Biology and clinical laboratories warm and mix samples in small capped plastic tubes many times a day. They need a heated bench shaker that swirls a whole load of mixed tube sizes on a small level circle, with nothing to swap between sizes. The user sets temperature, speed and time, covers the tubes and walks away. Heating is enough; cooling is not needed. The unit shares a bench with balances, so it must not walk or shake its neighbours. It is wiped with water and 70% ethanol, and tubes sometimes leak.

It is a middle-priced product: cost matters, but not ahead of even mixing and steady heat. The maker builds small laboratory instruments, with its own assembly, test and machine shop, and regular suppliers of sheet metal, castings, forgings, mouldings, extrusions, pressings, springs, rubber, circuit boards, printed parts and finishing.

| Target | Value |
|---|---|
| Volume | 1,500 a year |
| Size, covered | at most 220 wide, 320 deep, 200 mm high |
| Mass | at most 9.5 kg |
| One load | at least 12 tubes of 1.5 ml, 8 of 0.5 ml, 3 strips of eight 0.2 ml |
| Tube fits | 1.5 ml: hole 11.0 mm, 33 deep; 0.5 ml: 8.1 mm, 25 deep; 0.2 ml: 17° cone, 6.2 mm mouth, 9 mm pitch |
| Tallest tube, covered | 45 mm |
| Temperature | up to 95 °C, steady within 0.5 °C |
| Warm-up, 25 to 95 °C | at most 15 min |
| Swirl | 1.5 to 3 mm across at every tube |
| Speed | 400 rpm or slower, to at least 1,800 rpm |
| Unattended run | 72 h |
| Thumb push closing a cap | 70 N |
| Force to remove or fit cover | at most 20 N |
| Spill kept from live parts | 10 ml |
| Mains | 100 to 230 V, at most 200 W, IEC 60320 C14 inlet |
| Safety | IEC 61010-1 |

# The design

**A tall load on a small circle**

I start with the shaking, because it sets the forces. I take a 2 mm circle, so the throw is 1 mm, and rate the unit at 2,000 rpm to have margin over 1,800. The acceleration is 209² × 0.001 = 44 m/s². A metal block for this many tubes, with its heater, cover and support, comes to about 1.2 kg, or 1.26 kg with tubes. That makes 55 N, turning 33 times a second.

Left unbalanced, it would walk. At 1,800 rpm the force is still 1.26 × 35.5 = 45 N, while rubber on a bench grips with about 0.5 × 81 = 41 N. So a counterweight sits opposite the crank pin: a steel half disc of 30.5 mm radius and 10 mm thickness, giving 1,280 g mm against 1,200 to 1,260.

The motor can sit beside the stage with a belt or directly under it. A belt saves the motor's 40 mm of height, but I have that height, and a belt adds pulleys and tensioning. I put a 42 mm brushless motor under the stage, on the crank's own axis.

Something must stop the stage from spinning with the crank. Four upright spring rods are cheap. With rods 2 mm thick and 60 mm long on a 50 mm radius, each has a side stiffness of 9 N/mm, which gives 90 N m/rad in twist. The stage's inertia is about 0.002 kg m², so it would twist in resonance near 2,000 rpm, inside my speed range. I use three idler cranks of the same 1 mm throw instead, on a 48 mm radius. They also carry the stage's weight.

Four cranks on one plate will fight unless only one locates it. The main 608 bearing is pressed into the carrier. The three upper 626 bearings have 0.15 mm of radial float and sit in O-rings, which take up throw errors and the growth of the warm carrier.

The stage's centre of mass is about 28 mm above the main bearing, so it rocks: 2 × 55 × 28 / (3 × 48) = 21 N up and down at each idler. Its weight gives each only 4 N, so the bearings would hammer through their end play. Two pull springs hold the carrier down. Wound from 1.1 mm wire, 7 mm across, they have a rate of about 3.2 N/mm and stretch from 35 to 46 mm, so each pulls 35 N. Each idler then bears (70 + 12) / 3 = 27 N, enough by these sums to keep it loaded at full speed.

The counterweight is about 38 mm below the stage's centre, which leaves a couple of 55 × 0.038 = 2.1 N m. A second weight above the stage would cancel it, but that is where the tubes go. I let mass and feet take it. On feet 158 × 141 mm apart it changes a foot's load by about 10 N, against 20 N of weight. An aluminium chassis would be over 3 kg lighter and leave about 12 N a foot, too little once the rubber amplifies the motion. So the chassis is grey iron, about 5 kg: two ballast cheeks joined by a 14 mm web that carries the motor and idlers.

**Heat in, spills out**

A heater inside the tube block would mean unplugging leads whenever the block is cleaned. I screw the block to a 9 mm aluminium heating plate that keeps heater, sensor and cut-out. The 100 W film heater is bonded underneath, and a steel clamp plate presses it on through its sponge. Block and plate weigh about 0.62 kg, so 25 to 95 °C takes 0.62 × 900 × 70 = 39 kJ, or 6.5 minutes before losses. Four glass-filled PPS spacers keep the plate 13 mm above the carrier. A 120 °C cut-out is in series with the heater.

The block has 15 large, 10 middle and 32 small wells in three tiers, so that the bottoms of all the wells lie within 8 mm of the plate. Bores and slits between the wells save moving mass.

A white PBT surround is screwed to the plate over a silicone O-ring. Together they form a closed well: the plate's tapped holes are blind, and the four screws that pass through it have silicone rings under their heads. The 4 mm space under the block's overhang holds about 12 ml. What overflows the well runs off the surround's flange into a tray in the housing. The kerb round the tray's opening is at 127 mm and the tray's rear rim at about 125.7, so it overflows outward.

The cover is clear polycarbonate. It weighs about 50 g and needs 2.2 N to follow the stage. Three stainless clips press it with about 4.5 N each toward two walls of its nest. I chose clips over a latch so that one hand can lift it straight off.

The block can be at 100 °C when the lid comes off, and it stays hot after the heater is off. Nothing in its look warns of that, so a yellow label with the hot-surface symbol is stuck in the surround's front finger notch, 6 mm from the block. It can be seen with the lid on or off.

**Case, suppliers and assembly**

At 1,500 a year moulds should pay for the shaped plastics: base, housing, surround, spacers and lid. They ask for draft and even walls, 3 mm in the case; the side vents need two slides. Base and housing are flame-retardant ABS. The chassis is sand-cast with 1.5° of draft, and its three idler seats are bored in one set-up. Die-casting and press tools would not pay, so sheet parts are laser-cut and bent. Block, plate and carrier are milled, and the cranks are turned with their pins in off-centre jaws.

I buy the motor, bearings, 150 W supply, heater, PT100, cut-out, inlet, switch, display and hot-surface label. The supply and a sloping keypad panel fill the front. A steel rear panel carries inlet, switch and earth stud, and its flange roofs them.

The drive is built on the chassis first: motor, idlers, then the carrier with its crank. A pin in each idler's cross hole holds it while its screw is tightened. The springs go on before the crank's set screw is tightened, so the motor carries none of their pull. Spacers and hot plate follow. The drive then goes into the base on four steel sleeves, which take the screw load off the plastic. Rear panel, control unit and housing come next; surround, block and lid go on last.

**Against the brief**

- Volume: the processes are chosen for 1,500 a year, but the cost is not worked out; it must be before release, to show that the moulds pay.
- Size: met, 196 × 283 × 175 mm with the lid on.
- Mass: met, 8.3 kg.
- Load: met, 15, 10 and four strips.
- Tube fits: met, wells cut to the given sizes.
- Tallest tube: met, 46 mm from the large wells' bottoms to the lid's ceiling.
- Temperature: rated to 100 °C. Steadiness is to be tested; the two-wire sensor needs calibration.
- Warm-up: to be tested, with 6.5 minutes before losses.
- Swirl: met relative to the case. Even if the O-rings gave no centring, the float would change the outermost well's 2 mm by about 0.4, to 1.6 at least. What the case's sway adds or takes away is not shown; it has to be worked out with the softer feet.
- Speed: the motor is rated at 3,000 rpm; slow running and the full range are to be tested.
- 72 h run: to be tested.
- Thumb push: met. At a corner 0.2 ml well, 70 N lifts the far idler with 35 N against its 27 N, so its 0.05 mm of end play opens; washers and the idler's retaining clip hold it.
- Cover force: estimated at 13 to 15 N, to be tested.
- Spill: met in volume, about 12 ml; the O-ring and the screws' sealing rings are to be tested.
- Wiping with water and 70% ethanol: not shown. Ethanol can craze polycarbonate and ABS under stress, so the lid in its clips and the case at its screws have to be tested with it.
- Mains: met, C14 inlet, 100 to 240 V supply, rated 180 W.
- IEC 61010-1: not met while lifting the lid uncovers a moving block; the rest is to be tested.
- Staying put on the bench: to be tested. Not shaking its neighbours: not met near 1,300 rpm, where the case sways.

The weak spots are my own trade-offs. Balance is in one plane, and I expect the case to sway on its feet near 1,300 rpm, inside the working range. Before release, softer feet must bring that down to a speed where the couple is too weak to disturb a balance; their stiffness has to be worked out and tested, and the case will give more under a thumb. The idlers keep only about 6 N at full speed; the least they keep, with the springs' tolerance and the case's sway, has to be worked out before release, and stronger springs fitted if it reaches zero. The lid has no interlock, so lifting it uncovers a hot, moving block. Before release, a lid sensor must stop the motor; its place, its magnet in the lid and its input on the control board have to be worked out. The model doesn't have these changes yet: it still has the stiffer feet, and it lacks the lid sensor. The stage stops anywhere on its circle.

design.py (build123d, millimetres) builds the pieces and their assembly, and ends with product, the parts list, where each made piece names the folder of its shop programs. Its other words: bodies: what moves as one, the first standing still; joins: how the copies of a body hold; joints: a tree, each at 0 in the pose drawn; after: joints that move first; holds_by: the pair that keeps a setting, or hand, or load; loose: taken away before the rest moves; flexible: thin and springy; stops: copies that meet at the end of a range; loops: pins that close a linkage; followers: pushed along until they touch; springs: their two ends; order: each copy with the way it comes from, and how far; show: about six seconds of the product at work; comes_out: pulls right out; along: threaded on before the wire is fixed; bends: pressed aside as the other moves; carries: the load of its use; yearly: how many are made in a year; spec: the ratings, loads, sizes and flows of such a product; harnesses: wires and cables with their ends, holds and runs, cut to length. Part 1 of 2:

FILE: design.py
"""Thermo shaker: a heated tube block that circles on four eccentrics over an iron chassis."""
from functools import cache
from math import asin, atan2, cos, degrees, hypot, radians, sin, tan

from build123d import *


# Case
HALF, FRONT, BACK, SEAM, WALL, DRAFT = 98, -138, 145, 35, 3, 1
BOWS, CORNERS = (12, 5), (20, 10)  # front, back
SLOPE, PANEL_Y, PANEL_Z = 42, -94, 103  # the key panel's angle and a point on it
CREST_Y, CREST_R, ROOF_FALL = -48.5, 44, 5.8
TRAY_HALF, TRAY_ENDS, TRAY_Z = 86, (-38, 132), 121
OPENING, OPENING_Y, KERB = (137, 92), 47, (1.3, 6)  # the kerb stands higher than the tray's rear rim
VENTS, VENT_PITCH, VENT, VENT_LEAN, VENT_ROWS = 13, 8.9, (32, 4.4), 14, [(-6.5, 104.5), (-15, 70)]
TONGUE, LIP = (142, 6), 3  # lip
REAR_WINDOW = (96, 74)  # width, top
BASE_Z, SOLE_HALF, SOLE_ENDS = 6, 96.5, (-123, 143)
HOLLOW_Y, HOLLOW_R, HOLLOW_RISE, HOLLOW_TILT = 42, 280, 8, 20
POSTS = [(x, y, z) for x in (-82, 82) for y, z in ((-100, 77), (122, 103))]
FEET = [(x, y) for x in (-79, 79) for y in (-35, 106)]  # close to the chassis, so that the base doesn't spring between them
GRILLE, GRILLES = (2.4, 20), [(6 * i - 21, y) for i in range(8) for y in (-81, 78, 107)]  # air in, stray liquid out
LIMITER, CHASSIS_WASHER = (5.3, 8, 6), (5.3, 15, 1.2)  # steel sleeves that locate the chassis and bear its screws' load
DECK, BOSS_TOP = 15, 18  # the pads under chassis and supply; the bosses under the bracket

# Keypad and display, in the plane of the panel
KEY_BIG, KEY_SMALL, EMBOSS, KEY_TRAVEL = 16, 14.5, 0.4, 0.25  # height and travel
KEYS = [(x, y, KEY_BIG) for y in (14.5, -24.5) for x in (-66.5, 66.5)] + [(x, y, KEY_SMALL) for x, y in ((0, -10), (0, -38.5), (-26, -24.5), (26, -24.5))]
WINDOW, WINDOW_Y = (83, 18), 15  # 20 x 2 characters
FILM, SPACER_FILM, KEY_BOARD, RECESS = 0.3, 0.5, 0.8, 0.5  # the layers with their adhesive, and the overlay's recess
KEY_SOCKET = (79, 22)
DISPLAY_Z, DISPLAY_GAP, PCB, STANDOFF = -15.2, 8, 1.6, 10
DISPLAY_HOLES = [(x, WINDOW_Y + y) for x in (-54, 54) for y in (-14.5, 14.5)]
BOARD, BOARD_T, BOARD_Y, HEADER_X = (124, 54), 2, 9, -54
BOARD_Z = DISPLAY_Z - DISPLAY_GAP - BOARD_T
SHEET, BEND_R, CLINCH_D = 1.5, 1.5, 4.2
BRACKET_HALF, BRACKET_ENDS, BRACKET_BAR, BRACKET_FOOT = 63, (-7, 37), 11, 16
BRACKET_Z = BOARD_Z - STANDOFF
BRACKET_SCREWS = [(x, y) for x in (-75, 75) for y in (-68, -50)]

DRIVE_Y, THROW, IDLER_R = 46, 1, 48
STAGE_Y = DRIVE_Y - THROW
IDLERS = [(IDLER_R * cos(radians(a)), IDLER_R * sin(radians(a))) for a in (90, 210, 330)]
IDLER_BEARING, MAIN_BEARING = (6, 19, 6), (8, 22, 7)  # 626 and 608: bore, outside, width
CHEEK_X, CHEEK_Y, CHASSIS_TOP, WEB, CAST_DRAFT = (43, 77), (-60, 62), 88, (54, 68), 1.5
PARTING, STOCK = 61, 2
CHASSIS_BOLTS, BOLT_HOLE = [(x, y) for x in (-60, 60) for y in (-46, 46)], (4.2, 17, 5, 14)
MOTOR_Z, MOTOR, MOTOR_HOLES, MOTOR_PILOT, MOTOR_SEAT, SHAFT = 52, (42, 40), 31, 22, 60, (6, 27)  # NEMA 17 face
HUB_D, HUB_Z, HUB_H, BOSS_D, SET_SCREW_Z = 28, 70, 11, 12, 5
WEIGHT_R, WEIGHT_T, WEIGHT_HOLES = 30.5, 10, [(-10.5, 0), (10.5, 0)]
CARRIER_Z, CARRIER_T = 93, 9
CARRIER_OUTLINE = [(-56, -43), (56, -43), (56, 32), (14, 63), (-14, 63), (-56, 32)]
CARRIER_TIE, CHASSIS_TIE, CHASSIS_EARTHS = (-48, 4), (-65, -34), [(-53, -52), (53, -52)]
IDLER_WEB, IDLER_SHOULDER, IDLER_RELIEF, CLIP_GROOVE, IDLER_BOSS = 12, 9, 17, (4, 0.75), (49.5, 16.5)
IDLER_STEP, TOMMY_HOLE, LEAD_IN = 0.5, (2.5, 4), 0.5  # a pin in the hole holds the idler while its screw is tightened
FIT, SEAT_FIT, SLIP = 0.004, 0.013, 0.01  # interference in the main bearing's bore (k5) and in the pressed seats (N7); play of the other shafts (g6)
FLOAT, END_PLAY, SEAT_CORD, SEAT_GROOVE = 0.15, 0.05, 1, (20.6, 1.4)  # the upper idler bearings float in O-rings, which take up throw errors and warm growth
FLOAT_Z = CARRIER_Z + END_PLAY
RETAINER, RETAINER_R = (3.2, 9, 0.8), 12.7  # washers that lap the idler bearings' rings, and their distance from the axis
CHASSIS_RETAINERS = [(x * (1 + RETAINER_R / IDLER_R), y * (1 + RETAINER_R / IDLER_R)) for x, y in IDLERS]
CARRIER_RETAINERS = [(x, y + r) if y < 0 else (x + r, y) for x, y in IDLERS for r in (-RETAINER_R, RETAINER_R)]
SPRINGS, SPRING_HOLE = [(-17.5, -32.5), (17.5, 32.5)], 9  # two springs hold the carrier down, so that the idlers' load never reverses
SPRING_WIRE, SPRING_D, ANCHOR = 1.1, 7, (3, 14)  # their hooks hang on greased pins, which lie in grooves on the carrier and under the web
ANCHOR_Z = (WEB[0] + 2, CARRIER_Z + CARRIER_T - 3)
SPRING_SPAN = ANCHOR_Z[1] - ANCHOR_Z[0] + ANCHOR[0]

SPACER, NECK, SPACERS = (11, 13), 8, [(x, y) for x in (-30, 30) for y in (-32.5, 32.5)]
PLATE, PLATE_T = (114, 84), 9
HEATER, HEATER_T, HEATER_WINDOW, CLAMP = (104, 70), 3.5, (64, 26), (104, 82)  # 1.5 of heater on 3 of sponge, squeezed to 2
PLATE_Z = CARRIER_Z + CARRIER_T + SPACER[1]
CLAMP_Z = PLATE_Z - HEATER_T - SHEET
SENSOR, SENSOR_X, SENSOR_SLOT = (2.8, 15), -2, (29, 3, 5.5)
SENSOR_Z = PLATE_Z + SENSOR_SLOT[2] - SENSOR_SLOT[1] / 2
HEATER_LEADS, CUTOUT_AT, PLATE_EARTH = (HEATER_WINDOW[0] / 2, 8), (26, -8), (26, 0.5)
SEAL, SEAL_CORD, SEAL_GROOVE = (109, 79), 2, (2.5, 1.55)  # the O-ring under the surround: its path, its cord, its groove
SURROUND_SCREWS = [(x, y) for x in (-49, 49) for y in (-30, 30)]
BLIND_M3, BLIND_M4 = (2.5, 7, 3, 6), (3.3, 8, 4, 6.8)  # drill, its depth, thread, its depth

# Block, heights from its underside
BLOCK_Z, BLOCK = PLATE_Z + PLATE_T, (113, 78)
LOW, MID, HIGH, TIER, PITCH = 21, 27, 36.5, 75, 15.3
SLIT, SLIT_FLOOR, CORE_D, CORE_FLOOR = 1.5, 9, 8.5, 6.5
BLOCK_FOOT, WING = (82, 72), 6
LARGE_WELL = (11, 15, 33, 3)  # tube 1.5 hole: bore, its depth, whole depth, radius at the bottom
MEDIUM_WELL = (8.1, 13, 25, 3)  # tube 0.5 hole
SMALL_WELL = (6.2, 17, 3.2, 13)  # tube 0.2 hole: mouth, cone angle, bore below the cone, whole depth
LARGE_WELLS = [(i * PITCH, j * PITCH) for j in (-1, 0, 1) for i in range(-2, 3)]
MEDIUM_WELLS = [(i * PITCH, j * PITCH) for j in (-2, 2) for i in range(-2, 3)]
STRIP_PITCH, STRIPS_X = 9, 47  # pitch 9 (ANSI/SLAS 4), for 8-tube strips and multichannel pipettes
SMALL_WELLS = [(x + i * STRIP_PITCH, (j - 3.5) * STRIP_PITCH) for x in (-STRIPS_X, STRIPS_X) for i in (-0.5, 0.5) for j in range(8)]
GAPS = [(i - 1.5) * PITCH for i in range(4)]
BLOCK_SCREWS = [(x, y) for x in GAPS[::3] for y in GAPS[::3]]

# Surround, lid and clips
THIN, FLANGE_Z, FLANGE_T, LEDGE_Z, RIM_Z, NOTCH = 2, 123, 2.5, 135.5, 145.5, 42
LID, LID_H, LID_WALL, LID_DENT, GRIP, CHANNEL = (129, 86), 39.5, 1.5, 0.6, (33, 18), 18  # closes over screw-cap tubes of 45
NEST_PLAY, NEST_LEAD = (1.5, 3), (2, 6)  # play on the two sides where the clips press; width and depth of the lead-in opposite them
HOT_LABEL, HOT_LABEL_T, HOT_LABEL_Y = [(-7, 0), (7, 0), (0, 12)], 0.2, -56  # lies in the front finger notch, clear of the lid
CLIP_T, CLIP_R, CLIP_W, CLIP_Z, CLIP_X = 0.5, 2, 11, 133, 41
CLIP_LEGS = [(4.8, 0), (28.5, 90), (8.5, 120), (28, 266), (4.5, 290)]  # length and heading, from the foot to the tip
CLIP_FOOT, CLIP_FOOT_X, CLIP_NICHE = (4, 23), -0.4, 7.4
CLIP_HOLES = [(CLIP_FOOT_X, y) for y in (-9, 9)]
CLIPS = [Location((LID[0] / 2 - 0.8, 0, CLIP_Z))] + [Location((x, LID[1] / 2 - 0.8, CLIP_Z), 90) for x in (-CLIP_X, CLIP_X)]

SUPPLY, SUPPLY_Y, SUPPLY_SOCKET = (104, 62, 40), -81, (33, 18)  # 2 x 4 inch frame with its cover
SUPPLY_HOLES = [(x, y) for x in (-47.6, 47.6) for y in (-22.2, 22.2)]
REAR_Y, REAR_HALF, REAR_BOTTOM, REAR_SCREWS = 137, 70, 13, [(-60, 101), (60, 101)]
FORKS, FORK_TOP, FORK_PLAY = (-40, 40), 19, 0.8  # slotted ribs that take the plug's push at the panel's lower edge
INLET_AT, INLET, SWITCH_AT, SWITCH, STUD_AT = (-26, 55), (27.4, 31.4), (26, 52), (22, 19.2), (0, 42)
LOCK_WASHER, LUG = (4.3, 8, 0.5), 0.8  # LUG: the ring terminal under an earth nut or screw
BASE_TIES, BRACKET_TIE = [(32, 12), (32, 66)], (BRACKET_HALF + BEND_R + SHEET, -52, 66)

# Inside the mains switch, z outward from the rear panel: in each pole a sprung plunger rides over a blade's fulcrum and tips it
POLES, CONTACT_Y, REST_Y, SWITCH_FLOOR, SWITCH_ROOM = (-5.5, 5.5), -6, 4, -10.8, (18.2, 17)
ROCKER_Z, ROCKER_SOLE, ROCKER_SWING, TRUNNION = 0.5, -1, 24, (1.6, 20.6)
BLADE_W, BLADE_T, BLADE_Z, BLADE_TILT, HORN = 4, 0.6, -9, 10, 0.6  # two horns on the fulcrum stand in notches of the blade
PLUNGER_D, PLUNGER_L, PLUNGER_LIFT, PLUNGER_SLEEVE = 2.4, 5, 0.6, (4.2, 7.5)
CLICK_WIRE, CLICK_FREE, CLICK_FITTED, CLICK_RATE = 0.35, 7.8, 6, 2.15  # the plunger's spring, 8 active coils
NOSE_REACH = ((ROCKER_Z - BLADE_Z) * cos(radians(BLADE_TILT)) - BLADE_T - PLUNGER_D / 2) / cos(radians(ROCKER_SWING / 2 + BLADE_TILT))
PLUNGER_BACK = PLUNGER_L - PLUNGER_D / 2 - NOSE_REACH
PLUNGERS = [Pos(x, 0, ROCKER_Z) * Rot(ROCKER_SWING / 2, 0, 0) for x in POLES]

PANEL = Plane((0, PANEL_Y, PANEL_Z), (1, 0, 0), (0, -sin(radians(SLOPE)), cos(radians(SLOPE))))
UP = (Align.CENTER, Align.CENTER, Align.MIN)
DOWN = (Align.CENTER, Align.CENTER, Align.MAX)


def level(z):
    return Plane.XY.offset(z)


def ceiling(z):
    """Looks down from z; x is mirrored."""
    return Plane((0, 0, z), (-1, 0, 0), (0, 0, -1))


def bowed(half, ends, bows, corners, inset=0):
    """An outline with straight sides and a bowed front and back."""
    (front, back), (bow_f, bow_b) = ends, bows
    with BuildSketch() as s:
        with BuildLine():
            a = ThreePointArc((-half, front + bow_f), (0, front), (half, front + bow_f))
            b = ThreePointArc((-half, back - bow_b), (0, back), (half, back - bow_b))
            Line(a @ 0, b @ 0)
            Line(a @ 1, b @ 1)
        make_face()
        fillet(s.vertices().sort_by(Axis.Y)[:2], corners[0])
        fillet(s.vertices().sort_by(Axis.Y)[-2:], corners[1])
        if inset:
            offset(amount=-inset)
    face = s.face()
    return face if face.normal_at().Z > 0 else -face


def drafted(outline, plane, height, angle=DRAFT):
    with BuildPart() as p:
        with BuildSketch(plane):
            add(outline)
        extrude(amount=height, taper=angle)
    return p.part


def rounded(size, r, at=(0, 0)):
    with BuildSketch() as s:
        with Locations(at):
            RectangleRounded(*size, r)
    return s.face()


def peg(d, z0, z1, angle=DRAFT):
    """A round boss or core pin, d across at z1, that widens toward z0."""
    with BuildPart() as p:
        with Locations(level(z0) if z1 > z0 else ceiling(z0)):
            Cone(d / 2 + abs(z1 - z0) * tan(radians(angle)), d / 2, abs(z1 - z0), align=UP)
    return p.part


def turned(*points):
    with BuildPart() as p:
        with BuildSketch(Plane.XZ):
            Polygon(*points, align=None)
        revolve()
    return p.part


def ring(bore, d, h):
    return turned((bore / 2, 0), (d / 2, 0), (d / 2, h), (bore / 2, h))


def drilling(d, depth, tap=0, tap_depth=0, flat=False):
    """A blind hole down from z = 0 with the drill's point or a flat floor, tapped at its mouth."""
    mouth = [(tap / 2, 0), (tap / 2, -tap_depth), (d / 2, -tap_depth)] if tap else [(d / 2, 0)]
    return turned((0, 0), *mouth, (d / 2, -depth), (0, -depth if flat else -depth - 0.3 * d))


def upper_rim(part):
    """The edges where the faces that look up meet the walls."""
    edges = [e for f in part.faces() if f.normal_at().Z > 0.5 for e in f.edges()]
    return [e for e in edges if edges.count(e) == 1]


# ---------------------------------------------------------------- case
def plan(inset=0):
    return bowed(HALF, (FRONT, BACK), BOWS, CORNERS, inset)


def tongue(gap=0):
    with BuildPart() as p:
        with BuildSketch(Plane.XZ.offset(100)) as s:
            with Locations((0, SEAM)):
                Trapezoid(TONGUE[0] + 2 * gap, TONGUE[1] + gap, 70, align=UP[1:])
            fillet(s.vertices().group_by(Axis.Y)[-1], 5)
        extrude(amount=50)
    return p.part


@cache
def hull(inset):
    crest = PANEL_Z + (CREST_Y - PANEL_Y) * tan(radians(SLOPE))
    with BuildPart() as p:
        add(drafted(plan(inset), level(SEAM), crest - SEAM))
        with BuildSketch(Plane.YZ) as s:
            Polygon((CREST_Y - 100, 0), (CREST_Y + 200, 0), (CREST_Y + 200, crest - 200 * tan(radians(ROOF_FALL))), (CREST_Y, crest),
                    (CREST_Y - 100, crest - 100 * tan(radians(SLOPE))), align=None)
            fillet(s.vertices().sort_by(Axis.Y)[-1], CREST_R)
            if inset:
                offset(amount=-inset)
        extrude(amount=HALF + 1, both=True, mode=Mode.INTERSECT)
        fillet(upper_rim(p.part), 1 if inset else 2)
    return p.part


def tray(wall=0):
    return drafted(bowed(TRAY_HALF + 0.5, TRAY_ENDS, (0.5, 3), (18, 8), -wall), ceiling(TRAY_Z + 25), 25 + wall, 2)


def overlay_outline(inset=0):
    return bowed(93.5, (-54.5, 47.5), (13.5, 5.5), (15, 10), inset)


def key_board_outline(inset=0):
    return bowed(86, (-48, 37), (12, 1), (8, 6), inset)


def vents(side):
    with BuildPart() as p:
        with BuildSketch(Plane((side * (HALF + 1), 0, 0), (0, -side, 0), (-side, 0, 0))):
            with Locations([(-side * (y + i * VENT_PITCH), z) for y, z in VENT_ROWS for i in range(VENTS)]):
                SlotOverall(VENT[0], VENT[1] + 0.2, rotation=90 + side * VENT_LEAN)
        extrude(amount=6.5, taper=2)
    return p.part


def housing_windows():
    """Openings for the stage, the display and the keypad's plug."""
    cuts = [drafted(rounded(OPENING, 8, (0, OPENING_Y)), ceiling(TRAY_Z + KERB[1]), KERB[1] + WALL, 0.5)]
    for (x, y), (w, h) in (((0, WINDOW_Y), (WINDOW[0] + 3, WINDOW[1] + 8)), (KEY_SOCKET, (12, 31))):
        at = PANEL.from_local_coords((x, y, -WALL))
        cuts.append(drafted(rounded((w, h * cos(radians(SLOPE))), 1.5, (-x, at.Y)), ceiling(at.Z + 16), 32))
    return cuts


@cache
def housing_room():
    pocket = SPACER_FILM + KEY_BOARD
    with BuildPart() as p:
        add(hull(WALL))
        add(drafted(plan(WALL / 2), level(SEAM), LIP + 0.3))
        add(tray(WALL), mode=Mode.SUBTRACT)
        add(drafted(key_board_outline(-3), under_panel(-WALL + 0.1), pocket + 0.1, 45), mode=Mode.SUBTRACT)
        for x, y, z in POSTS:
            with Locations((x, y)):
                add(peg(7.5, z + 22, z), mode=Mode.SUBTRACT)
                add(peg(2.7, z, z + 14.5, 0.5))
    return p.part


def under_panel(z):
    """Looks into the case from the panel; x is mirrored."""
    return Plane(PANEL.offset(z).origin, (-1, 0, 0), -PANEL.z_dir)


def rear_window():
    with BuildPart() as p:
        with BuildSketch(Plane.XZ.offset(-BACK - 1)) as s:
            with Locations((0, SEAM)):
                Trapezoid(REAR_WINDOW[0], REAR_WINDOW[1] - SEAM, 88, align=UP[1:])
            fillet(s.vertices().group_by(Axis.Y)[-1], 4)
        extrude(amount=8)
    return p.part


@cache
def make_housing():
    pocket = SPACER_FILM + KEY_BOARD
    with BuildPart() as p:
        add(hull(0))
        add([housing_room(), tray(), tongue(0.2), rear_window()], mode=Mode.SUBTRACT)
        add(drafted(rounded([v + 2 * KERB[0] for v in OPENING], 8 + KERB[0], (0, OPENING_Y)), level(TRAY_Z), KERB[1], 0.5))
        add(drafted(overlay_outline(-0.2 - FILM - RECESS), under_panel(FILM), FILM + RECESS, 45), mode=Mode.SUBTRACT)
        add(drafted(key_board_outline(-0.2 - pocket), under_panel(-RECESS), pocket, 45), mode=Mode.SUBTRACT)
        add([*housing_windows(), vents(1), vents(-1)], mode=Mode.SUBTRACT)
    return p.part


@cache
def tub(inset):
    with BuildPart() as p:
        with BuildSketch(level(BASE_Z)):
            add(bowed(SOLE_HALF, SOLE_ENDS, (7, 4), CORNERS, inset))
        with BuildSketch(level(SEAM)):
            add(plan(inset))
        loft(ruled=True)
        if inset:
            split(bisect_by=level(BASE_Z + inset))
        fillet(p.faces().sort_by(Axis.Z)[0].edges(), 4 - inset * 0.8)
        for side in (-1, 1):  # hand hollows
            with Locations(Location((side * SOLE_HALF, HOLLOW_Y, BASE_Z + HOLLOW_RISE), (0, -side * HOLLOW_TILT, 0)) * Pos(0, 0, -HOLLOW_R)):
                Cylinder(HOLLOW_R + inset, 80, rotation=(0, 90, 0), mode=Mode.SUBTRACT)
    return p.part


def base_pads():
    """Hollow pads and posts that take a screw from below: place, top, room for the head, hole."""
    return ([((x, y + DRIVE_Y), DECK, CHASSIS_WASHER[1] + 1, LIMITER[1] - 0.1) for x, y in CHASSIS_BOLTS]
            + [((x, y + SUPPLY_Y), DECK, 7, 3.4) for x, y in SUPPLY_HOLES] + [((x, y), z, 7.5, 4) for x, y, z in POSTS])


def base_recesses():
    with BuildPart() as p:
        for at, top, head, hole in base_pads():
            with Locations(at):
                add(peg(head, BASE_Z, top - WALL))
                with Locations((0, 0, top)):
                    Cylinder(hole / 2, WALL, align=DOWN)
        with Locations(FEET):
            add(peg(2.3, BASE_Z, BOSS_TOP - 2, 0.5))
        with Locations(GRILLES):
            add(drafted(rounded(GRILLE, 1), level(BASE_Z), WALL, 3))
    return p.part


@cache
def make_base():
    floor = BASE_Z + WALL
    with BuildPart() as edge:
        add(drafted(plan(), level(SEAM), TONGUE[1]))
        add(tongue(), mode=Mode.INTERSECT)
        add(drafted(plan(WALL / 2 + 0.2), level(SEAM), LIP))
        add(drafted(plan(WALL - 0.1), ceiling(SEAM + TONGUE[1]), TONGUE[1]), mode=Mode.SUBTRACT)
    with BuildPart() as ribs:
        grid = [((1.8, 246), (x, 10)) for x in (-62, 62)] + [((190, 1.8), (0, y)) for y in (-102, -59, 0, 92, 122)] + [((35, 1.8), at) for at in FEET]
        add([drafted(rounded(size, 0.5, at), level(floor - 1), 6) for size, at in grid])
        add([drafted(rounded((1.8, 18), 0.5, (x, REAR_Y - 1)), level(floor - 1), FORK_TOP - floor + 1) for x in FORKS])
        add([drafted(rounded((4, SHEET + FORK_PLAY), 0.5, (x, REAR_Y - SHEET / 2)), ceiling(FORK_TOP), FORK_TOP - REAR_BOTTOM + 1) for x in FORKS], mode=Mode.SUBTRACT)
        add(tub(WALL / 2), mode=Mode.INTERSECT)
    with BuildPart() as p:
        add(tub(0))
        add(tub(WALL), mode=Mode.SUBTRACT)
        add([edge.part, ribs.part, *(Pos(*at) * peg(head + 4.6, floor - 1, top) for at, top, head, hole in base_pads())])
        with Locations(FEET + BRACKET_SCREWS):
            add(peg(6.5, floor - 1, BOSS_TOP))
        with Locations(BRACKET_SCREWS):
            add(peg(2.3, BOSS_TOP, floor, 0.5), mode=Mode.SUBTRACT)
        add(base_recesses(), mode=Mode.SUBTRACT)
    return p.part


def make_foot():  # 55 Shore and well damped: the case sways on them near 1,300 rpm, inside the working range, so softer ones have to be worked out
    with BuildPart() as p:
        add(peg(18, BASE_Z, 0, 8))
        fillet(p.edges().sort_by(Axis.Z)[0], 1)
        add([peg(7, 0, BASE_Z - 2.5, 3), peg(3, BASE_Z - 2.5, BASE_Z)], mode=Mode.SUBTRACT)
    return p.part


# ---------------------------------------------------------------- keypad and boards
def make_overlay():
    with BuildPart() as p:
        extrude(overlay_outline(), FILM)
        extrude(rounded(WINDOW, 0.5, (0, WINDOW_Y)), FILM, mode=Mode.SUBTRACT)
        for x, y, d in KEYS:  # embossed keys
            with Locations((x, y, FILM)):
                add(peg(d, 0, EMBOSS, 45))
                add(peg(d, -FILM, EMBOSS - FILM, 45), mode=Mode.SUBTRACT)
    return p.part


def make_spacer_film():  # clear: it also closes the window
    with BuildPart() as p:
        extrude(key_board_outline(), SPACER_FILM)
        with Locations([(x, y) for x, y, d in KEYS]):
            Hole(6.25)
    return p.part


def make_key_board():
    with BuildPart() as p:
        extrude(key_board_outline(), KEY_BOARD)
        extrude(rounded((WINDOW[0] + 2, WINDOW[1] + 2), 1, (0, WINDOW_Y)), KEY_BOARD, mode=Mode.SUBTRACT)
    return p.part


def make_control_board():  # its parts face away from the panel, so its x is mirrored
    with BuildPart() as p:
        extrude(rounded(BOARD, 2, (0, BOARD_Y)), BOARD_T)
        with Locations(DISPLAY_HOLES):
            Hole(1.6)
    return p.part


def bracket_top():
    """An H: two rails and a bar between the plugs and the tall parts."""
    low, high = BRACKET_ENDS
    with BuildSketch() as s:
        with Locations((0, (low + high) / 2)):
            Rectangle(2 * BRACKET_HALF, high - low)
        with Locations((0, BRACKET_BAR + 26), (0, BRACKET_BAR - 26)):
            RectangleRounded(96, 40, 3, mode=Mode.SUBTRACT)
        with Locations(DISPLAY_HOLES):
            Circle(CLINCH_D / 2, mode=Mode.SUBTRACT)
    return s.sketch


def bracket_knees():
    """Where the bend under each end of a rail runs into the leg."""
    return [PANEL.from_local_coords((0, y, BRACKET_Z - BEND_R)) for y in BRACKET_ENDS]


def quarter(plane, length):
    """A right-angled bend in the first quadrant of the plane."""
    with BuildPart() as p:
        with BuildSketch(plane):
            Circle(BEND_R + SHEET)
            Circle(BEND_R, mode=Mode.SUBTRACT)
            Rectangle(10, 10, align=Align.MIN, mode=Mode.INTERSECT)
        extrude(amount=length)
    return p.part


def make_bracket():
    a, b = bracket_knees()
    inside, sole = BRACKET_HALF + BEND_R, BOSS_TOP
    heel = Vector(inside + SHEET + BEND_R, b.Y, sole + SHEET + BEND_R)
    with BuildPart() as p:
        add(quarter(Plane(b + (BRACKET_HALF, 0, 0), (1, 0, 0), -PANEL.y_dir), BRACKET_ENDS[1] - BRACKET_ENDS[0]))
        with BuildSketch(Plane.YZ.offset(inside)):
            Polygon((a.Y, heel.Z), (b.Y, heel.Z), (b.Y, b.Z), (a.Y, a.Z), align=None)
        extrude(amount=SHEET)
        add(quarter(Plane(heel, (-1, 0, 0), (0, -1, 0)), b.Y - a.Y))
        with Locations((heel.X, a.Y, sole)):
            Box(BRACKET_FOOT - BEND_R, b.Y - a.Y, SHEET, align=Align.MIN)
        with Locations([(x, y, sole) for x, y in BRACKET_SCREWS]):
            Cylinder(1.7, SHEET, align=UP, mode=Mode.SUBTRACT)
        mirror(about=Plane.YZ)
        with BuildSketch(PANEL.offset(BRACKET_Z)):
            add(bracket_top())
        extrude(amount=SHEET)
    return p.part


def rear_face():
    with BuildSketch() as s:
        with Locations((0, REAR_BOTTOM)):
            Rectangle(2 * REAR_HALF, CHASSIS_TOP - BEND_R - REAR_BOTTOM, align=UP[1:])
        fillet(s.vertices().group_by(Axis.Y)[0], 3)
        add([rounded(INLET, 1, INLET_AT), rounded(SWITCH, 0.3, SWITCH_AT)], mode=Mode.SUBTRACT)  # IEC 60320 C14 with fuse drawer; rocker
        with Locations(STUD_AT):
            Circle(2, mode=Mode.SUBTRACT)
    return s.sketch


def rear_roof():
    front, back = REAR_SCREWS[0][1] - 7, REAR_Y - SHEET - BEND_R
    with BuildSketch() as s:
        with Locations((0, front)):
            Rectangle(2 * REAR_HALF, back - front, align=UP[1:])
            Trapezoid(80, 19, 36, align=UP[1:], mode=Mode.SUBTRACT)  # lets the carrier's tail pass
        fillet(s.vertices().filter_by(lambda v: v.Y < back - 1), 3)
        with Locations(REAR_SCREWS):
            Circle(2.25, mode=Mode.SUBTRACT)
    return s.sketch


def make_rear_panel():  # its flange roofs the inlet and the switch
    with BuildPart() as p:
        with BuildSketch(Plane.XZ.offset(-REAR_Y)):
            add(rear_face())
        extrude(amount=SHEET)
        add(quarter(Plane((-REAR_HALF, REAR_Y - SHEET - BEND_R, CHASSIS_TOP - BEND_R), (0, 1, 0), (1, 0, 0)), 2 * REAR_HALF))
        with BuildSketch(level(CHASSIS_TOP)):
            add(rear_roof())
        extrude(amount=SHEET)
    return p.part


# ---------------------------------------------------------------- drive
@cache
def casting(stock=0):
    """Two ballast cheeks and a web, drafted both ways from the parting."""
    size = (CHEEK_X[1] - CHEEK_X[0], CHEEK_Y[1] - CHEEK_Y[0])
    with BuildPart() as p:
        for side in (-1, 1):
            cheek = rounded(size, 6, (side * sum(CHEEK_X) / 2, sum(CHEEK_Y) / 2))
            add(drafted(cheek, level(PARTING), CHASSIS_TOP + stock - PARTING, CAST_DRAFT))
            add(drafted(cheek, ceiling(PARTING), PARTING - DECK + stock, CAST_DRAFT))
        web = rounded((2 * CHEEK_X[0] + 20, 88), 4, (0, -4))
        add([drafted(web, level(PARTING), WEB[1] - PARTING, CAST_DRAFT), drafted(web, ceiling(PARTING), PARTING - WEB[0], CAST_DRAFT)])
        with PolarLocations(IDLER_BOSS[0], 3, 90, rotate=False):
            add(drafted(Face(Wire.make_circle(IDLER_BOSS[1])), level(PARTING), CHASSIS_TOP + stock - PARTING, CAST_DRAFT))
            add(drafted(Face(Wire.make_circle(IDLER_BOSS[1])), ceiling(PARTING), PARTING - WEB[0], CAST_DRAFT))
        add(drafted(rounded((MOTOR[0] + 8, MOTOR[0] + 8), 7), ceiling(WEB[0]), WEB[0] - MOTOR_Z + stock, 50))
        for z in WEB:  # where the web meets cheeks and bosses
            tall = [f for f in p.faces() if f.bounding_box().min.Z < WEB[0] - 5 or f.bounding_box().max.Z > WEB[1] + 5]
            fillet([e for e in p.edges().filter_by_position(Axis.Z, z - 0.01, z + 0.01) if e.bounding_box().size.Z < 0.01 and any(e in f.edges() for f in tall)], 3)
    return p.part


def anchor_groove(depth):
    """A round-bottomed groove along x, down from z = 0 to a pin's axis at depth."""
    d, length = ANCHOR
    with BuildPart() as p:
        with BuildSketch():
            SlotOverall(length + d, d)
        extrude(amount=-depth - d / 2)
        fillet(p.edges().group_by(Axis.Z)[0], d / 2 - 0.01)
    return p.part


def make_chassis():
    _, d, w = IDLER_BEARING
    with BuildPart() as p:
        add(casting())
        with Locations([(x, y, CHASSIS_TOP) for x, y in IDLERS]):
            CounterSinkHole((d - SEAT_FIT) / 2, d / 2 + LEAD_IN, 2 * w, 90)
            add(drilling(14, IDLER_RELIEF), mode=Mode.SUBTRACT)
        Hole(MOTOR_PILOT / 2)
        with Locations((0, 0, WEB[1])), GridLocations(MOTOR_HOLES, MOTOR_HOLES, 2, 2):
            CounterBoreHole(1.7, 3.25, WEB[1] - MOTOR_SEAT)
        with Locations([(x, y, CHASSIS_TOP) for x, y in CHASSIS_EARTHS + [(x, y - DRIVE_Y) for x, y in REAR_SCREWS]]):
            add(drilling(3.3, 13, 4, 10), mode=Mode.SUBTRACT)
        with Locations([(x, y, CHASSIS_TOP) for x, y in CHASSIS_RETAINERS]):
            add(drilling(2.5, 9, 3, 7), mode=Mode.SUBTRACT)
        with Locations(ceiling(DECK)), Locations(CHASSIS_BOLTS):
            add([drilling(*BOLT_HOLE), drilling(LIMITER[1] + 0.5, LIMITER[2] - WALL, flat=True)], mode=Mode.SUBTRACT)
        with Locations(ceiling(WEB[0])), Locations([(-x, y) for x, y in SPRINGS]):
            Hole(SPRING_HOLE / 2)
            add(anchor_groove(ANCHOR_Z[0] - WEB[0]), mode=Mode.SUBTRACT)
    return p.part


def pin_outline(d, length):
    """A crank pin above its shoulder, 0.2 short of its bearing's face."""
    return [(d / 2, 0), (d / 2, length - 0.2 - LEAD_IN), (d / 2 - LEAD_IN, length - 0.2), (0, length - 0.2)]


def make_eccentric():
    bore, _, w = MAIN_BEARING
    neck = CARRIER_Z - HUB_Z - HUB_H
    with BuildPart() as p:
        Cylinder(HUB_D / 2, HUB_H, align=UP)
        with Locations((0, -THROW, HUB_H + neck)):
            add(turned((0, -neck), (BOSS_D / 2, -neck), (BOSS_D / 2, 0), *pin_outline(bore + FIT, w)))
        with Locations(ceiling(0)):
            add(drilling(SHAFT[0], HUB_H), mode=Mode.SUBTRACT)
        with Locations([(x, y, HUB_H) for x, y in WEIGHT_HOLES]):
            Hole(1.5)
        with Locations(Plane.XZ), Locations((0, SET_SCREW_Z)):
            Cylinder(2, HUB_D, align=UP, mode=Mode.SUBTRACT)
    return p.part


def make_counterweight():  # 1,280 g mm, against a stage of 1.2 kg (1.26 with its tubes) on a throw of 1
    with BuildPart() as p:
        with BuildSketch() as s:
            Circle(WEIGHT_R)
            Rectangle(2 * WEIGHT_R, WEIGHT_R, align=UP[1:], mode=Mode.INTERSECT)
            Circle(HUB_D / 2 + 2)
            fillet(s.vertices().filter_by(lambda v: abs(v.Y) < 0.1), 3)
        extrude(amount=WEIGHT_T)
        with Locations((0, -THROW)):
            Hole(BOSS_D / 2 + 0.2)
        with Locations([(x, y, WEIGHT_T) for x, y in WEIGHT_HOLES]):
            CounterSinkHole(1.7, 3.4, counter_sink_angle=90)
    return p.part


def make_idler():  # z = 0 on the upper of its two lower bearings
    bore, _, w = IDLER_BEARING
    r, top, groove, end = (bore - SLIP) / 2, FLOAT_Z - CHASSIS_TOP, -2 * w - CLIP_GROOVE[1], -2 * w - 2.5
    with BuildPart() as p:
        add(turned((0, end), (r - 0.3, end), (r, end + 0.3), (r, groove), (CLIP_GROOVE[0] / 2, groove), (CLIP_GROOVE[0] / 2, -2 * w), (r, -2 * w), (r, 0),
                   (IDLER_SHOULDER / 2, 0), (IDLER_SHOULDER / 2, IDLER_STEP), (IDLER_WEB / 2, IDLER_STEP), (IDLER_WEB / 2, top - IDLER_STEP), (0, top - IDLER_STEP)))
        with Locations((0, -THROW, top)):
            add(turned((0, -IDLER_STEP), (IDLER_SHOULDER / 2, -IDLER_STEP), (IDLER_SHOULDER / 2, 0), *pin_outline(bore - SLIP, w)))
            with Locations((0, 0, w - 0.2)):
                add(drilling(2.5, 8.5, 3, 7), mode=Mode.SUBTRACT)
        with Locations(Plane((0, IDLER_WEB / 2, top / 2), z_dir=(0, 1, 0))):
            add(drilling(*TOMMY_HOLE), mode=Mode.SUBTRACT)
    return p.part


def carrier_outline():
    with BuildSketch() as s:
        Polygon(*CARRIER_OUTLINE, align=None)
        fillet(s.vertices(), 10)
    return s.face()


MAIN_SEAT = (MAIN_BEARING[1] - SEAT_FIT, MAIN_BEARING[2], 18)  # bore, depth, hole behind it
IDLER_SEAT = (IDLER_BEARING[1] + 2 * FLOAT, IDLER_BEARING[2] + END_PLAY, 14)
TIE_HOLES = [(CARRIER_TIE[0], CARRIER_TIE[1] + y) for y in (-4.5, 4.5)]


def make_carrier():
    with BuildPart() as p:
        extrude(carrier_outline(), CARRIER_T)
        for places, (d, depth, through) in (([(0, 0)], MAIN_SEAT), (IDLERS, IDLER_SEAT)):
            with Locations(ceiling(0)), Locations(places):
                Hole(through / 2)
                CounterSinkHole(d / 2, d / 2 + LEAD_IN, depth, 90)
        with Locations([(x, y, IDLER_BEARING[2] / 2) for x, y in IDLERS]):
            Cylinder(SEAT_GROOVE[0] / 2, SEAT_GROOVE[1], mode=Mode.SUBTRACT)
        with Locations(SPACERS + TIE_HOLES):
            Hole(2)
        with Locations(CARRIER_RETAINERS):
            Hole(1.5)
        with Locations([Location((x, y, CARRIER_T), 90) for x, y in SPRINGS]):
            Hole(SPRING_HOLE / 2)
            add(anchor_groove(CARRIER_Z + CARRIER_T - ANCHOR_Z[1]), mode=Mode.SUBTRACT)
    return p.part


def make_spring():  # a pull spring, as long as it is inside its hooks
    return ring(SPRING_D - 2 * SPRING_WIRE, SPRING_D, SPRING_SPAN)


def make_spacer():  # its shoulder carries the heater's clamp, its neck the heating plate
    shoulder = CLAMP_Z - CARRIER_Z - CARRIER_T
    with BuildPart() as p:
        add([peg(SPACER[0], 0, shoulder), peg(NECK, shoulder, SPACER[1])])
        add(peg(4.4, 0, SPACER[1], 0.5), mode=Mode.SUBTRACT)
    return p.part


def heater_face(size, hole):
    with BuildSketch() as s:
        RectangleRounded(*size, 4)
        RectangleRounded(*HEATER_WINDOW, 3, mode=Mode.SUBTRACT)
        with Locations(SPACERS):
            Circle(hole / 2, mode=Mode.SUBTRACT)
    return s.face()


def make_heater_clamp():
    with BuildPart() as p:
        extrude(heater_face(CLAMP, NECK + 0.6), SHEET)
    return p.part


def seal_path(grow=0):
    return rounded([v + 2 * grow for v in SEAL], 8 + grow)


def make_heating_plate():  # the floor of the spill well: every tapped hole in it is blind
    length, width, depth = SENSOR_SLOT
    with BuildPart() as slot:
        with BuildSketch():
            SlotOverall(length, width)
        extrude(amount=depth)
        fillet(slot.edges().group_by(Axis.Z)[-1], width / 2 - 0.01)
    with BuildPart() as p:
        extrude(rounded(PLATE, 6), PLATE_T)
        with BuildSketch(level(PLATE_T)):
            add(seal_path(SEAL_GROOVE[0] / 2))
            add(seal_path(-SEAL_GROOVE[0] / 2), mode=Mode.SUBTRACT)
        extrude(amount=-SEAL_GROOVE[1], mode=Mode.SUBTRACT)
        with Locations(level(PLATE_T)):
            with Locations(SPACERS):
                CounterSinkHole(2.25, 4.7, counter_sink_angle=90)
            with Locations(BLOCK_SCREWS):
                add(drilling(*BLIND_M4, flat=True), mode=Mode.SUBTRACT)
            with Locations(SURROUND_SCREWS):
                add(drilling(*BLIND_M3), mode=Mode.SUBTRACT)
        with Locations(CUTOUT_AT, PLATE_EARTH), Locations(ceiling(0)):
            add(drilling(*BLIND_M3), mode=Mode.SUBTRACT)
        add(slot.part, mode=Mode.SUBTRACT)
    return p.part


# ---------------------------------------------------------------- block, surround, lid
def well_outline(d, straight, depth, r):
    """Half a well: lead-in, bore, and a cone that runs into a round bottom."""
    with BuildSketch() as s:
        with BuildLine():
            wall = Polyline((0, -depth), (0, 0), (d / 2 + 0.5, 0), (d / 2, -0.5), (d / 2, -straight))
            bottom = CenterArc((0, r - depth), r, -90, 90 - well_taper(d, straight, depth, r))
            Line(wall @ 1, bottom @ 1)
        make_face()
    return s.face()


def well_taper(d, straight, depth, r):
    """The angle of the cone's side, which is tangent to the bottom."""
    drop = depth - r - straight
    return degrees(atan2(d / 2, drop) - asin(r / hypot(d / 2, drop)))


@cache
def make_block():
    mouth, angle, bore, depth = SMALL_WELL
    cone = (mouth - bore) / 2 / tan(radians(angle / 2))
    with BuildPart() as p:
        Box(*BLOCK_FOOT, WING, align=UP)
        with Locations((0, 0, WING)):
            Box(*BLOCK, LOW - WING, align=UP)
            Box(TIER, TIER, MID - WING, align=UP)
            Box(TIER, 3 * PITCH, HIGH - WING, align=UP)
        for top, wells, sizes in ((HIGH, LARGE_WELLS, LARGE_WELL), (MID, MEDIUM_WELLS, MEDIUM_WELL)):
            with Locations([(x, y, top) for x, y in wells]):
                add(Solid.revolve(Plane.XZ * well_outline(*sizes), 360, Axis.Z), mode=Mode.SUBTRACT)
        with Locations([(x, y, LOW) for x, y in SMALL_WELLS]):
            add(turned((0, 0), (mouth / 2, 0), (bore / 2, -cone), (bore / 2, 0.3 * bore - depth), (0, -depth)), mode=Mode.SUBTRACT)
        with Locations([(x, y, CORE_FLOOR) for x in GAPS for y in GAPS]):  # bores and slits save mass
            Cylinder(CORE_D / 2, HIGH, align=UP, mode=Mode.SUBTRACT)
        with Locations([(x, 0, SLIT_FLOOR) for x in GAPS]):
            Box(SLIT, BLOCK[1], HIGH, align=UP, mode=Mode.SUBTRACT)
        with Locations([(0, y, LOW + 0.5) for y in GAPS]):
            Box(TIER, SLIT, HIGH, align=UP, mode=Mode.SUBTRACT)
        with Locations(BLOCK_SCREWS):
            Hole(2.25)
    return p.part


def collar(inset):
    """The surround's raised wall, with a finger notch in front and behind."""
    with BuildPart() as p:
        add(drafted(bowed(75, (-57.5, 59.5), (7, 7), (6, 6), inset), level(FLANGE_Z), RIM_Z - inset - FLANGE_Z, 2))
        with BuildSketch(Plane.XZ):
            with Locations((0, LEDGE_Z - inset)):
                Trapezoid(NOTCH + 2 * inset + 1, 15, 88, align=DOWN[1:], rotation=180)
        extrude(amount=70, both=True, mode=Mode.SUBTRACT)
        fillet(p.edges().filter_by(Axis.Y).group_by(Axis.Z)[-1].sort_by(lambda e: abs(e.center().X))[:2], 5 - inset)
        if not inset:
            fillet([e for e in upper_rim(p.part) if e.center().Z > RIM_Z - 0.1], 1.2)
    return p.part


def nest(wall=0):
    """The lid's seat with its lead-in, the well round the block, and for each clip a closed pocket that drains into the well."""
    def pit(size, r, at, floor):
        flare = 2 * wall + 2 * (RIM_Z - floor) * tan(radians(DRAFT))
        return drafted(rounded([v + flare for v in size], r + wall, (-at[0], at[1])), ceiling(RIM_Z), RIM_Z - floor + wall)

    lead, depth = NEST_LEAD
    with BuildPart() as p:
        add(pit([v + play for v, play in zip(LID, NEST_PLAY)], 1, [play / 2 for play in NEST_PLAY], LEDGE_Z))
        add(drafted(rounded([v + 2 * (lead + wall) for v in LID], 1 + lead + wall), ceiling(RIM_Z), depth, degrees(atan2(lead, depth))))
        add(pit([v + 1 for v in BLOCK], 0.8, (0, 0), BLOCK_Z + THIN))
        with Locations([Pos(0, 0, -CLIP_Z) * at for at in CLIPS]):
            add(pit((CLIP_NICHE, CLIP_W + 1.2), 0.6, (CLIP_NICHE / 2, 0), CLIP_Z - CLIP_T))
            add(pit((10, CLIP_FOOT[1] + 1), 0.6, (CLIP_FOOT_X - 2.7, 0), CLIP_Z - CLIP_T))
    return p.part


@cache
def surround_room():
    with BuildPart() as p:
        add(collar(THIN))
        add(nest(THIN), mode=Mode.SUBTRACT)
        with Locations(CLIPS), Locations(CLIP_HOLES):
            add(peg(4.4, -1, BLOCK_Z + 0.5 - CLIP_Z, 0.5), mode=Mode.SUBTRACT)
    return p.part


def surround_windows():
    """Openings for the block's foot and the screws, all inside the seal."""
    with BuildPart() as p:
        add(drafted(rounded([v + 1.2 for v in BLOCK_FOOT], 0.3), ceiling(BLOCK_Z + THIN), THIN))
        with Locations(SURROUND_SCREWS):
            add(peg(3.4, BLOCK_Z + THIN, BLOCK_Z))
    return p.part


@cache
def make_surround():
    with BuildPart() as p:
        add(drafted(bowed(78, (-61.5, 63.5), (8.5, 8.5), (7, 7)), level(FLANGE_Z), FLANGE_T, 2))
        fillet(upper_rim(p.part), 1)
        add(collar(0))
        add([surround_room(), nest(), surround_windows()], mode=Mode.SUBTRACT)
        with Locations(CLIPS), Locations(CLIP_HOLES):
            add(peg(1.8, 0, -7.2, 0.5), mode=Mode.SUBTRACT)
    return p.part


def lid_shape(inset):
    def dent(turn, x, reach, width, bottom, r):
        """Where a wall steps in, up to the top."""
        with BuildPart() as d:
            with BuildSketch(Plane(Rot(0, 0, turn) * Pos(x, LID_DENT + inset - reach) * Rot(90 - DRAFT, 0, 0))) as s:
                with Locations((0, bottom - inset)):
                    Trapezoid(width + 1 + 2 * inset, LID_H + 1 - bottom + inset, 89, align=DOWN[1:], rotation=180)
                fillet(s.vertices().group_by(Axis.Y)[0], r + inset)
            extrude(amount=2)
        return d.part

    with BuildPart() as p:
        with BuildSketch() as s:
            Rectangle(LID[0] - 2 * inset, LID[1] - 2 * inset)
            fillet(s.vertices().group_by(Axis.Y)[0], 2 - inset / 4)
            fillet(s.vertices().group_by(Axis.Y)[-1], 5.5 - inset)
        extrude(amount=LID_H - inset, taper=DRAFT)
        fillet(upper_rim(p.part), 0.5 if inset else 1)
        add([dent(turn, 0, LID[1] / 2, GRIP[0], LID_H - GRIP[1], 5) for turn in (0, 180)], mode=Mode.SUBTRACT)  # for the fingers
        add([dent(turn, x, reach / 2, CHANNEL, -2, 1) for turn, x, reach in ((90, 0, LID[0]), (180, -CLIP_X, LID[1]), (180, CLIP_X, LID[1]))], mode=Mode.SUBTRACT)
    return p.part


def make_lid():
    with BuildPart() as p:
        add(lid_shape(0))
        add(lid_shape(LID_WALL), mode=Mode.SUBTRACT)
    return p.part


def clip_foot():
    with BuildSketch() as s:
        with Locations((CLIP_FOOT_X, 0)):
            RectangleRounded(*CLIP_FOOT, 1)
        with Locations(CLIP_HOLES):
            Circle(1.2, mode=Mode.SUBTRACT)
    return s.sketch


@cache
def make_clip():  # z = 0 on top of the foot, x = 0 at the lid
    points = [Vector(CLIP_FOOT_X + CLIP_FOOT[0] / 2, -CLIP_T / 2)]
    for length, heading in CLIP_LEGS:
        points.append(points[-1] + Vector(length, 0).rotate(Axis.Z, heading))
    with BuildPart() as p:
        with BuildSketch(Plane.XZ):
            with BuildLine():
                FilletPolyline(*points, radius=CLIP_R + CLIP_T / 2)
            trace(line_width=CLIP_T)
        extrude(amount=CLIP_W / 2, both=True)
        extrude(clip_foot(), -CLIP_T)
    return p.part


HEADS = {("ISO4762", 3): (5.5, 3), ("ISO4762", 4): (7, 4), ("ISO7045", 3): (5.6, 2.4), ("ISO7045", 4): (8, 3.1), ("ISO7045", 5): (9.5, 3.7),
         ("TAPPING", 2.2): (4.2, 1.8), ("TAPPING", 2.9): (5.5, 2.4), ("TAPPING", 3.5): (6.6, 2.9)}


def make_screw(kind, d, length):
    head, h = HEADS[kind, d]
    tip = [(0.1 * d, -length), (d / 2, 0.8 * d - length)] if kind == "TAPPING" else [(d / 2, -length)]
    crown = [(head / 2, h)] if kind == "ISO4762" else [(head / 2, h / 2), (0.32 * head, h)]
    with BuildPart() as p:
        add(turned((0, -length), *tip, (d / 2, 0), (head / 2, 0), *crown, (0, h)))
        with BuildSketch(level(h)):
            if kind == "ISO4762":
                RegularPolygon((d + 2) / 4, 6, major_radius=False)
            else:
                with PolarLocations(0, 2, 0, 180):
                    Rectangle(head / 2, d / 5)
        extrude(amount=-0.55 * h, mode=Mode.SUBTRACT)
    return p.part


def make_countersunk(d, length):  # ISO 10642
    return turned((0, -length), (d / 2, -length), (d / 2, -0.62 * d), (1.12 * d, 0), (0, 0))


def make_seal():
    path = seal_path().outer_wire()
    with BuildPart() as p:
        with BuildSketch(Plane(path @ 0, z_dir=path % 0)):
            Circle(SEAL_CORD / 2)
        sweep(path=path)
    return p.part


def make_bearing(sizes, inner_d):
    """Inner and outer ring."""
    bore, d, w = sizes
    return ring(bore, inner_d, w), ring(inner_d + 0.5, d, w)


def make_e_clip():
    with BuildPart() as p:
        add(ring(CLIP_GROOVE[0], 9, 0.7))
        Box(9, 3.3, 1, align=(Align.MIN, Align.CENTER, Align.MIN), mode=Mode.SUBTRACT)
    return p.part


def make_anchor():  # ISO 8734
    with BuildPart() as p:
        Cylinder(ANCHOR[0] / 2, ANCHOR[1])
        chamfer(p.edges().filter_by(GeomType.CIRCLE), 0.3)
    return p.part


def make_nut():
    with BuildPart() as p:
        with BuildSketch():
            RegularPolygon(3.5, 6, major_radius=False)
            Circle(2, mode=Mode.SUBTRACT)
        extrude(amount=3.2)
    return p.part


def socket(width, depth, h):
    """A shroud for a plug of that size."""
    with BuildPart() as p:
        Box(width + 2, depth + 2, h + 0.5, align=UP)
        with Locations((0, 0, 0.5)):
            Box(width + 0.2, depth + 0.2, h, align=UP, mode=Mode.SUBTRACT)
    return p.part


def make_motor():
    side, length = MOTOR
    with BuildPart() as p:
        Box(side, side, length, align=DOWN)
        chamfer(p.edges().filter_by(Axis.Z), 4)
        Cylinder(MOTOR_PILOT / 2 - 0.02, 2, align=UP)
        Hole(SHAFT[0] / 2 + 0.05, 10)
        with GridLocations(MOTOR_HOLES, MOTOR_HOLES, 2, 2):
            Hole(1.5, 5.5)
        with Locations(Plane.XZ.offset(side / 2)), Locations((0, -20)):
            add(socket(11.8, 4.5, 4.5))
    return p.part


def make_motor_shaft():
    with BuildPart() as p:
        with Locations((0, 0, SHAFT[1])):
            Cylinder((SHAFT[0] - SLIP) / 2, SHAFT[1] + 9.9, align=DOWN)
        with Locations((0, 0.5 - SHAFT[0] / 2, SHAFT[1])):
            Box(SHAFT[0], 1, 15, align=(Align.CENTER, Align.MAX, Align.MAX), mode=Mode.SUBTRACT)
    return p.part

def make_supply():
    with BuildPart() as p:
        Box(*SUPPLY, align=UP)
        with Locations(SUPPLY_HOLES):
            Hole(1.5, 6)
        for side, width in ((1, 19.7), (-1, 7.9)):
            with Locations(Plane((side * SUPPLY_SOCKET[0], SUPPLY[1] / 2, SUPPLY_SOCKET[1]), (1, 0, 0), (0, 1, 0))):
                add(socket(width, 8.5, 7))
    return p.part


def snap_body(cutout, bezel, depth, tabs):
    """A unit that snaps into the rear panel from outside: z = 0 on the panel, 4.8 tabs behind."""
    with BuildPart() as p:
        extrude(rounded(bezel, 1), 2)
        extrude(rounded((cutout[0] - 0.2, cutout[1] - 0.2), 1), -depth)
        with BuildSketch(Plane.YZ):
            Polygon((-cutout[1] / 2 - 0.5, -SHEET), (-cutout[1] / 2 + 0.2, -SHEET - 5), (cutout[1] / 2 - 0.2, -SHEET - 5), (cutout[1] / 2 + 0.5, -SHEET), align=None)
        extrude(amount=3, both=True)
        with Locations([(x, y, -depth) for x, y in tabs]):
            Box(4.8, 0.8, 7, align=DOWN)
    return p.part


INLET_TABS = {"L": (-7, -8), "N": (7, -8), "E": (0, 9)}
SWITCH_TABS = {"L": (POLES[0], CONTACT_Y), "N": (POLES[1], CONTACT_Y), "Lo": (POLES[0], 2), "No": (POLES[1], 2)}


def make_inlet():  # IEC 60320 C14: pins 4 x 2, 14 apart, earth 4 off and longer
    with BuildPart() as p:
        add(snap_body(INLET, (30.5, 34.5), 20, INLET_TABS.values()))
        with BuildSketch(level(2)) as s:
            with Locations((0, 5)):
                Rectangle(24.5, 16.5)
            chamfer(s.vertices().group_by(Axis.Y)[-1], 5)
        extrude(amount=-18, mode=Mode.SUBTRACT)
        for x, y, length in ((-7, 3, 12), (7, 3, 12), (0, 7, 15)):
            with Locations((x, y, -16)):
                Box(2, 4, length, align=UP)
        with Locations((0, -10, 2)):  # fuse drawer
            Box(23, 8, 1, align=UP)
    return p.part


def make_switch():
    fall, apex = tan(radians(BLADE_TILT)), (ROCKER_SOLE - ROCKER_Z) * tan(radians(ROCKER_SWING / 2))
    half = SWITCH_ROOM[1] / 2
    with BuildPart() as p:
        add(snap_body(SWITCH, (24, 21), 12, SWITCH_TABS.values()))
        with Locations((0, 0, SWITCH_FLOOR)):
            Box(*SWITCH_ROOM, 2 - SWITCH_FLOOR, align=UP, mode=Mode.SUBTRACT)
        with Locations((0, 0, ROCKER_Z)):
            Cylinder(TRUNNION[0] / 2, TRUNNION[1] + 0.2, rotation=(0, 90, 0), mode=Mode.SUBTRACT)
        with BuildSketch(Plane.YZ):  # the wall between the poles; its level half and its slope stop the rocker
            Polygon((-half, SWITCH_FLOOR), (half, SWITCH_FLOOR), (half, ROCKER_SOLE - (half - apex) * tan(radians(ROCKER_SWING))),
                    (apex, ROCKER_SOLE), (-half, ROCKER_SOLE), align=None)
        extrude(amount=1, both=True)
        with BuildSketch(*[Plane.YZ.offset(x) for x in POLES]):  # each blade's fulcrum, fixed contact and rest
            Polygon((-0.8, SWITCH_FLOOR), (0.8, SWITCH_FLOOR), (0, BLADE_Z), align=None)
            for y in (CONTACT_Y, REST_Y):
                Polygon((y - 1, SWITCH_FLOOR), (y + 1, SWITCH_FLOOR), *[(v, BLADE_Z - abs(v) * fall) for v in (y + 1, y - 1)], align=None)
        extrude(amount=BLADE_W / 2, both=True)
        with Locations([(x, 0, SWITCH_FLOOR) for x in POLES]), GridLocations(BLADE_W - HORN, 0, 2, 1):
            Box(HORN, HORN, BLADE_Z + 1 - SWITCH_FLOOR, align=UP)
    return p.part


def make_rocker():
    with BuildPart() as p:
        with BuildSketch(Plane.YZ):
            Polygon((-7, ROCKER_SOLE), (7, ROCKER_SOLE), (7, 5.5), (0, 3.5), (-7, 2.5), align=None)
        extrude(amount=9.05, both=True)
        with Locations((0, 0, ROCKER_Z)):
            Cylinder(TRUNNION[0] / 2 - 0.03, TRUNNION[1], rotation=(0, 90, 0))
        with Locations(PLUNGERS):
            Cylinder(PLUNGER_SLEEVE[0] / 2, PLUNGER_SLEEVE[1], align=DOWN)
            with Locations((0, 0, PLUNGER_BACK + CLICK_FITTED)):
                Cylinder(PLUNGER_D / 2 + 0.05, CLICK_FITTED + PLUNGER_L, align=DOWN, mode=Mode.SUBTRACT)
    return p.part


def make_plunger():  # z = 0 under its spring
    with BuildPart() as p:
        with Locations((0, 0, PLUNGER_D / 2 - PLUNGER_L)):
            Cylinder(PLUNGER_D / 2, PLUNGER_L - PLUNGER_D / 2, align=UP)
            Sphere(PLUNGER_D / 2)
    return p.part


def make_blade():  # the origin lies on its fulcrum
    with BuildPart() as p:
        with Locations((0, (CONTACT_Y + REST_Y) / 2)):
            Box(BLADE_W, REST_Y - CONTACT_Y + 2, BLADE_T, align=UP)
        with GridLocations(BLADE_W - HORN, 0, 2, 1):
            Box(HORN + 0.2, HORN + 0.3, BLADE_T, align=UP, mode=Mode.SUBTRACT)
    return p.part


def make_display():
    with BuildPart() as p:
        with Locations((0, WINDOW_Y)):
            Box(116, 37, PCB, align=UP)
            Box(97, 27, PCB + 8, align=UP)
        with Locations((HEADER_X, WINDOW_Y)):
            Box(5, 20.3, DISPLAY_GAP, align=DOWN)
        with Locations(DISPLAY_HOLES):
            Hole(1.6)
    return p.part


def make_key_switch():
    with BuildPart() as p:
        Box(5.2, 5.2, SPACER_FILM, align=UP)
        with Locations((0, 0, SPACER_FILM)):
            Hole(1.55, SPACER_FILM - 0.1)
    return p.part


def make_heater():
    with BuildPart() as p:
        extrude(heater_face(HEATER, NECK + 2), -HEATER_T)
    return p.part


def make_cutout():
    with BuildPart() as p:
        Box(8, 8, 1, align=DOWN)
        Hole(1.6)
        with Locations((-12, 0)):
            Box(16, 8, 6, align=DOWN)
    return p.part
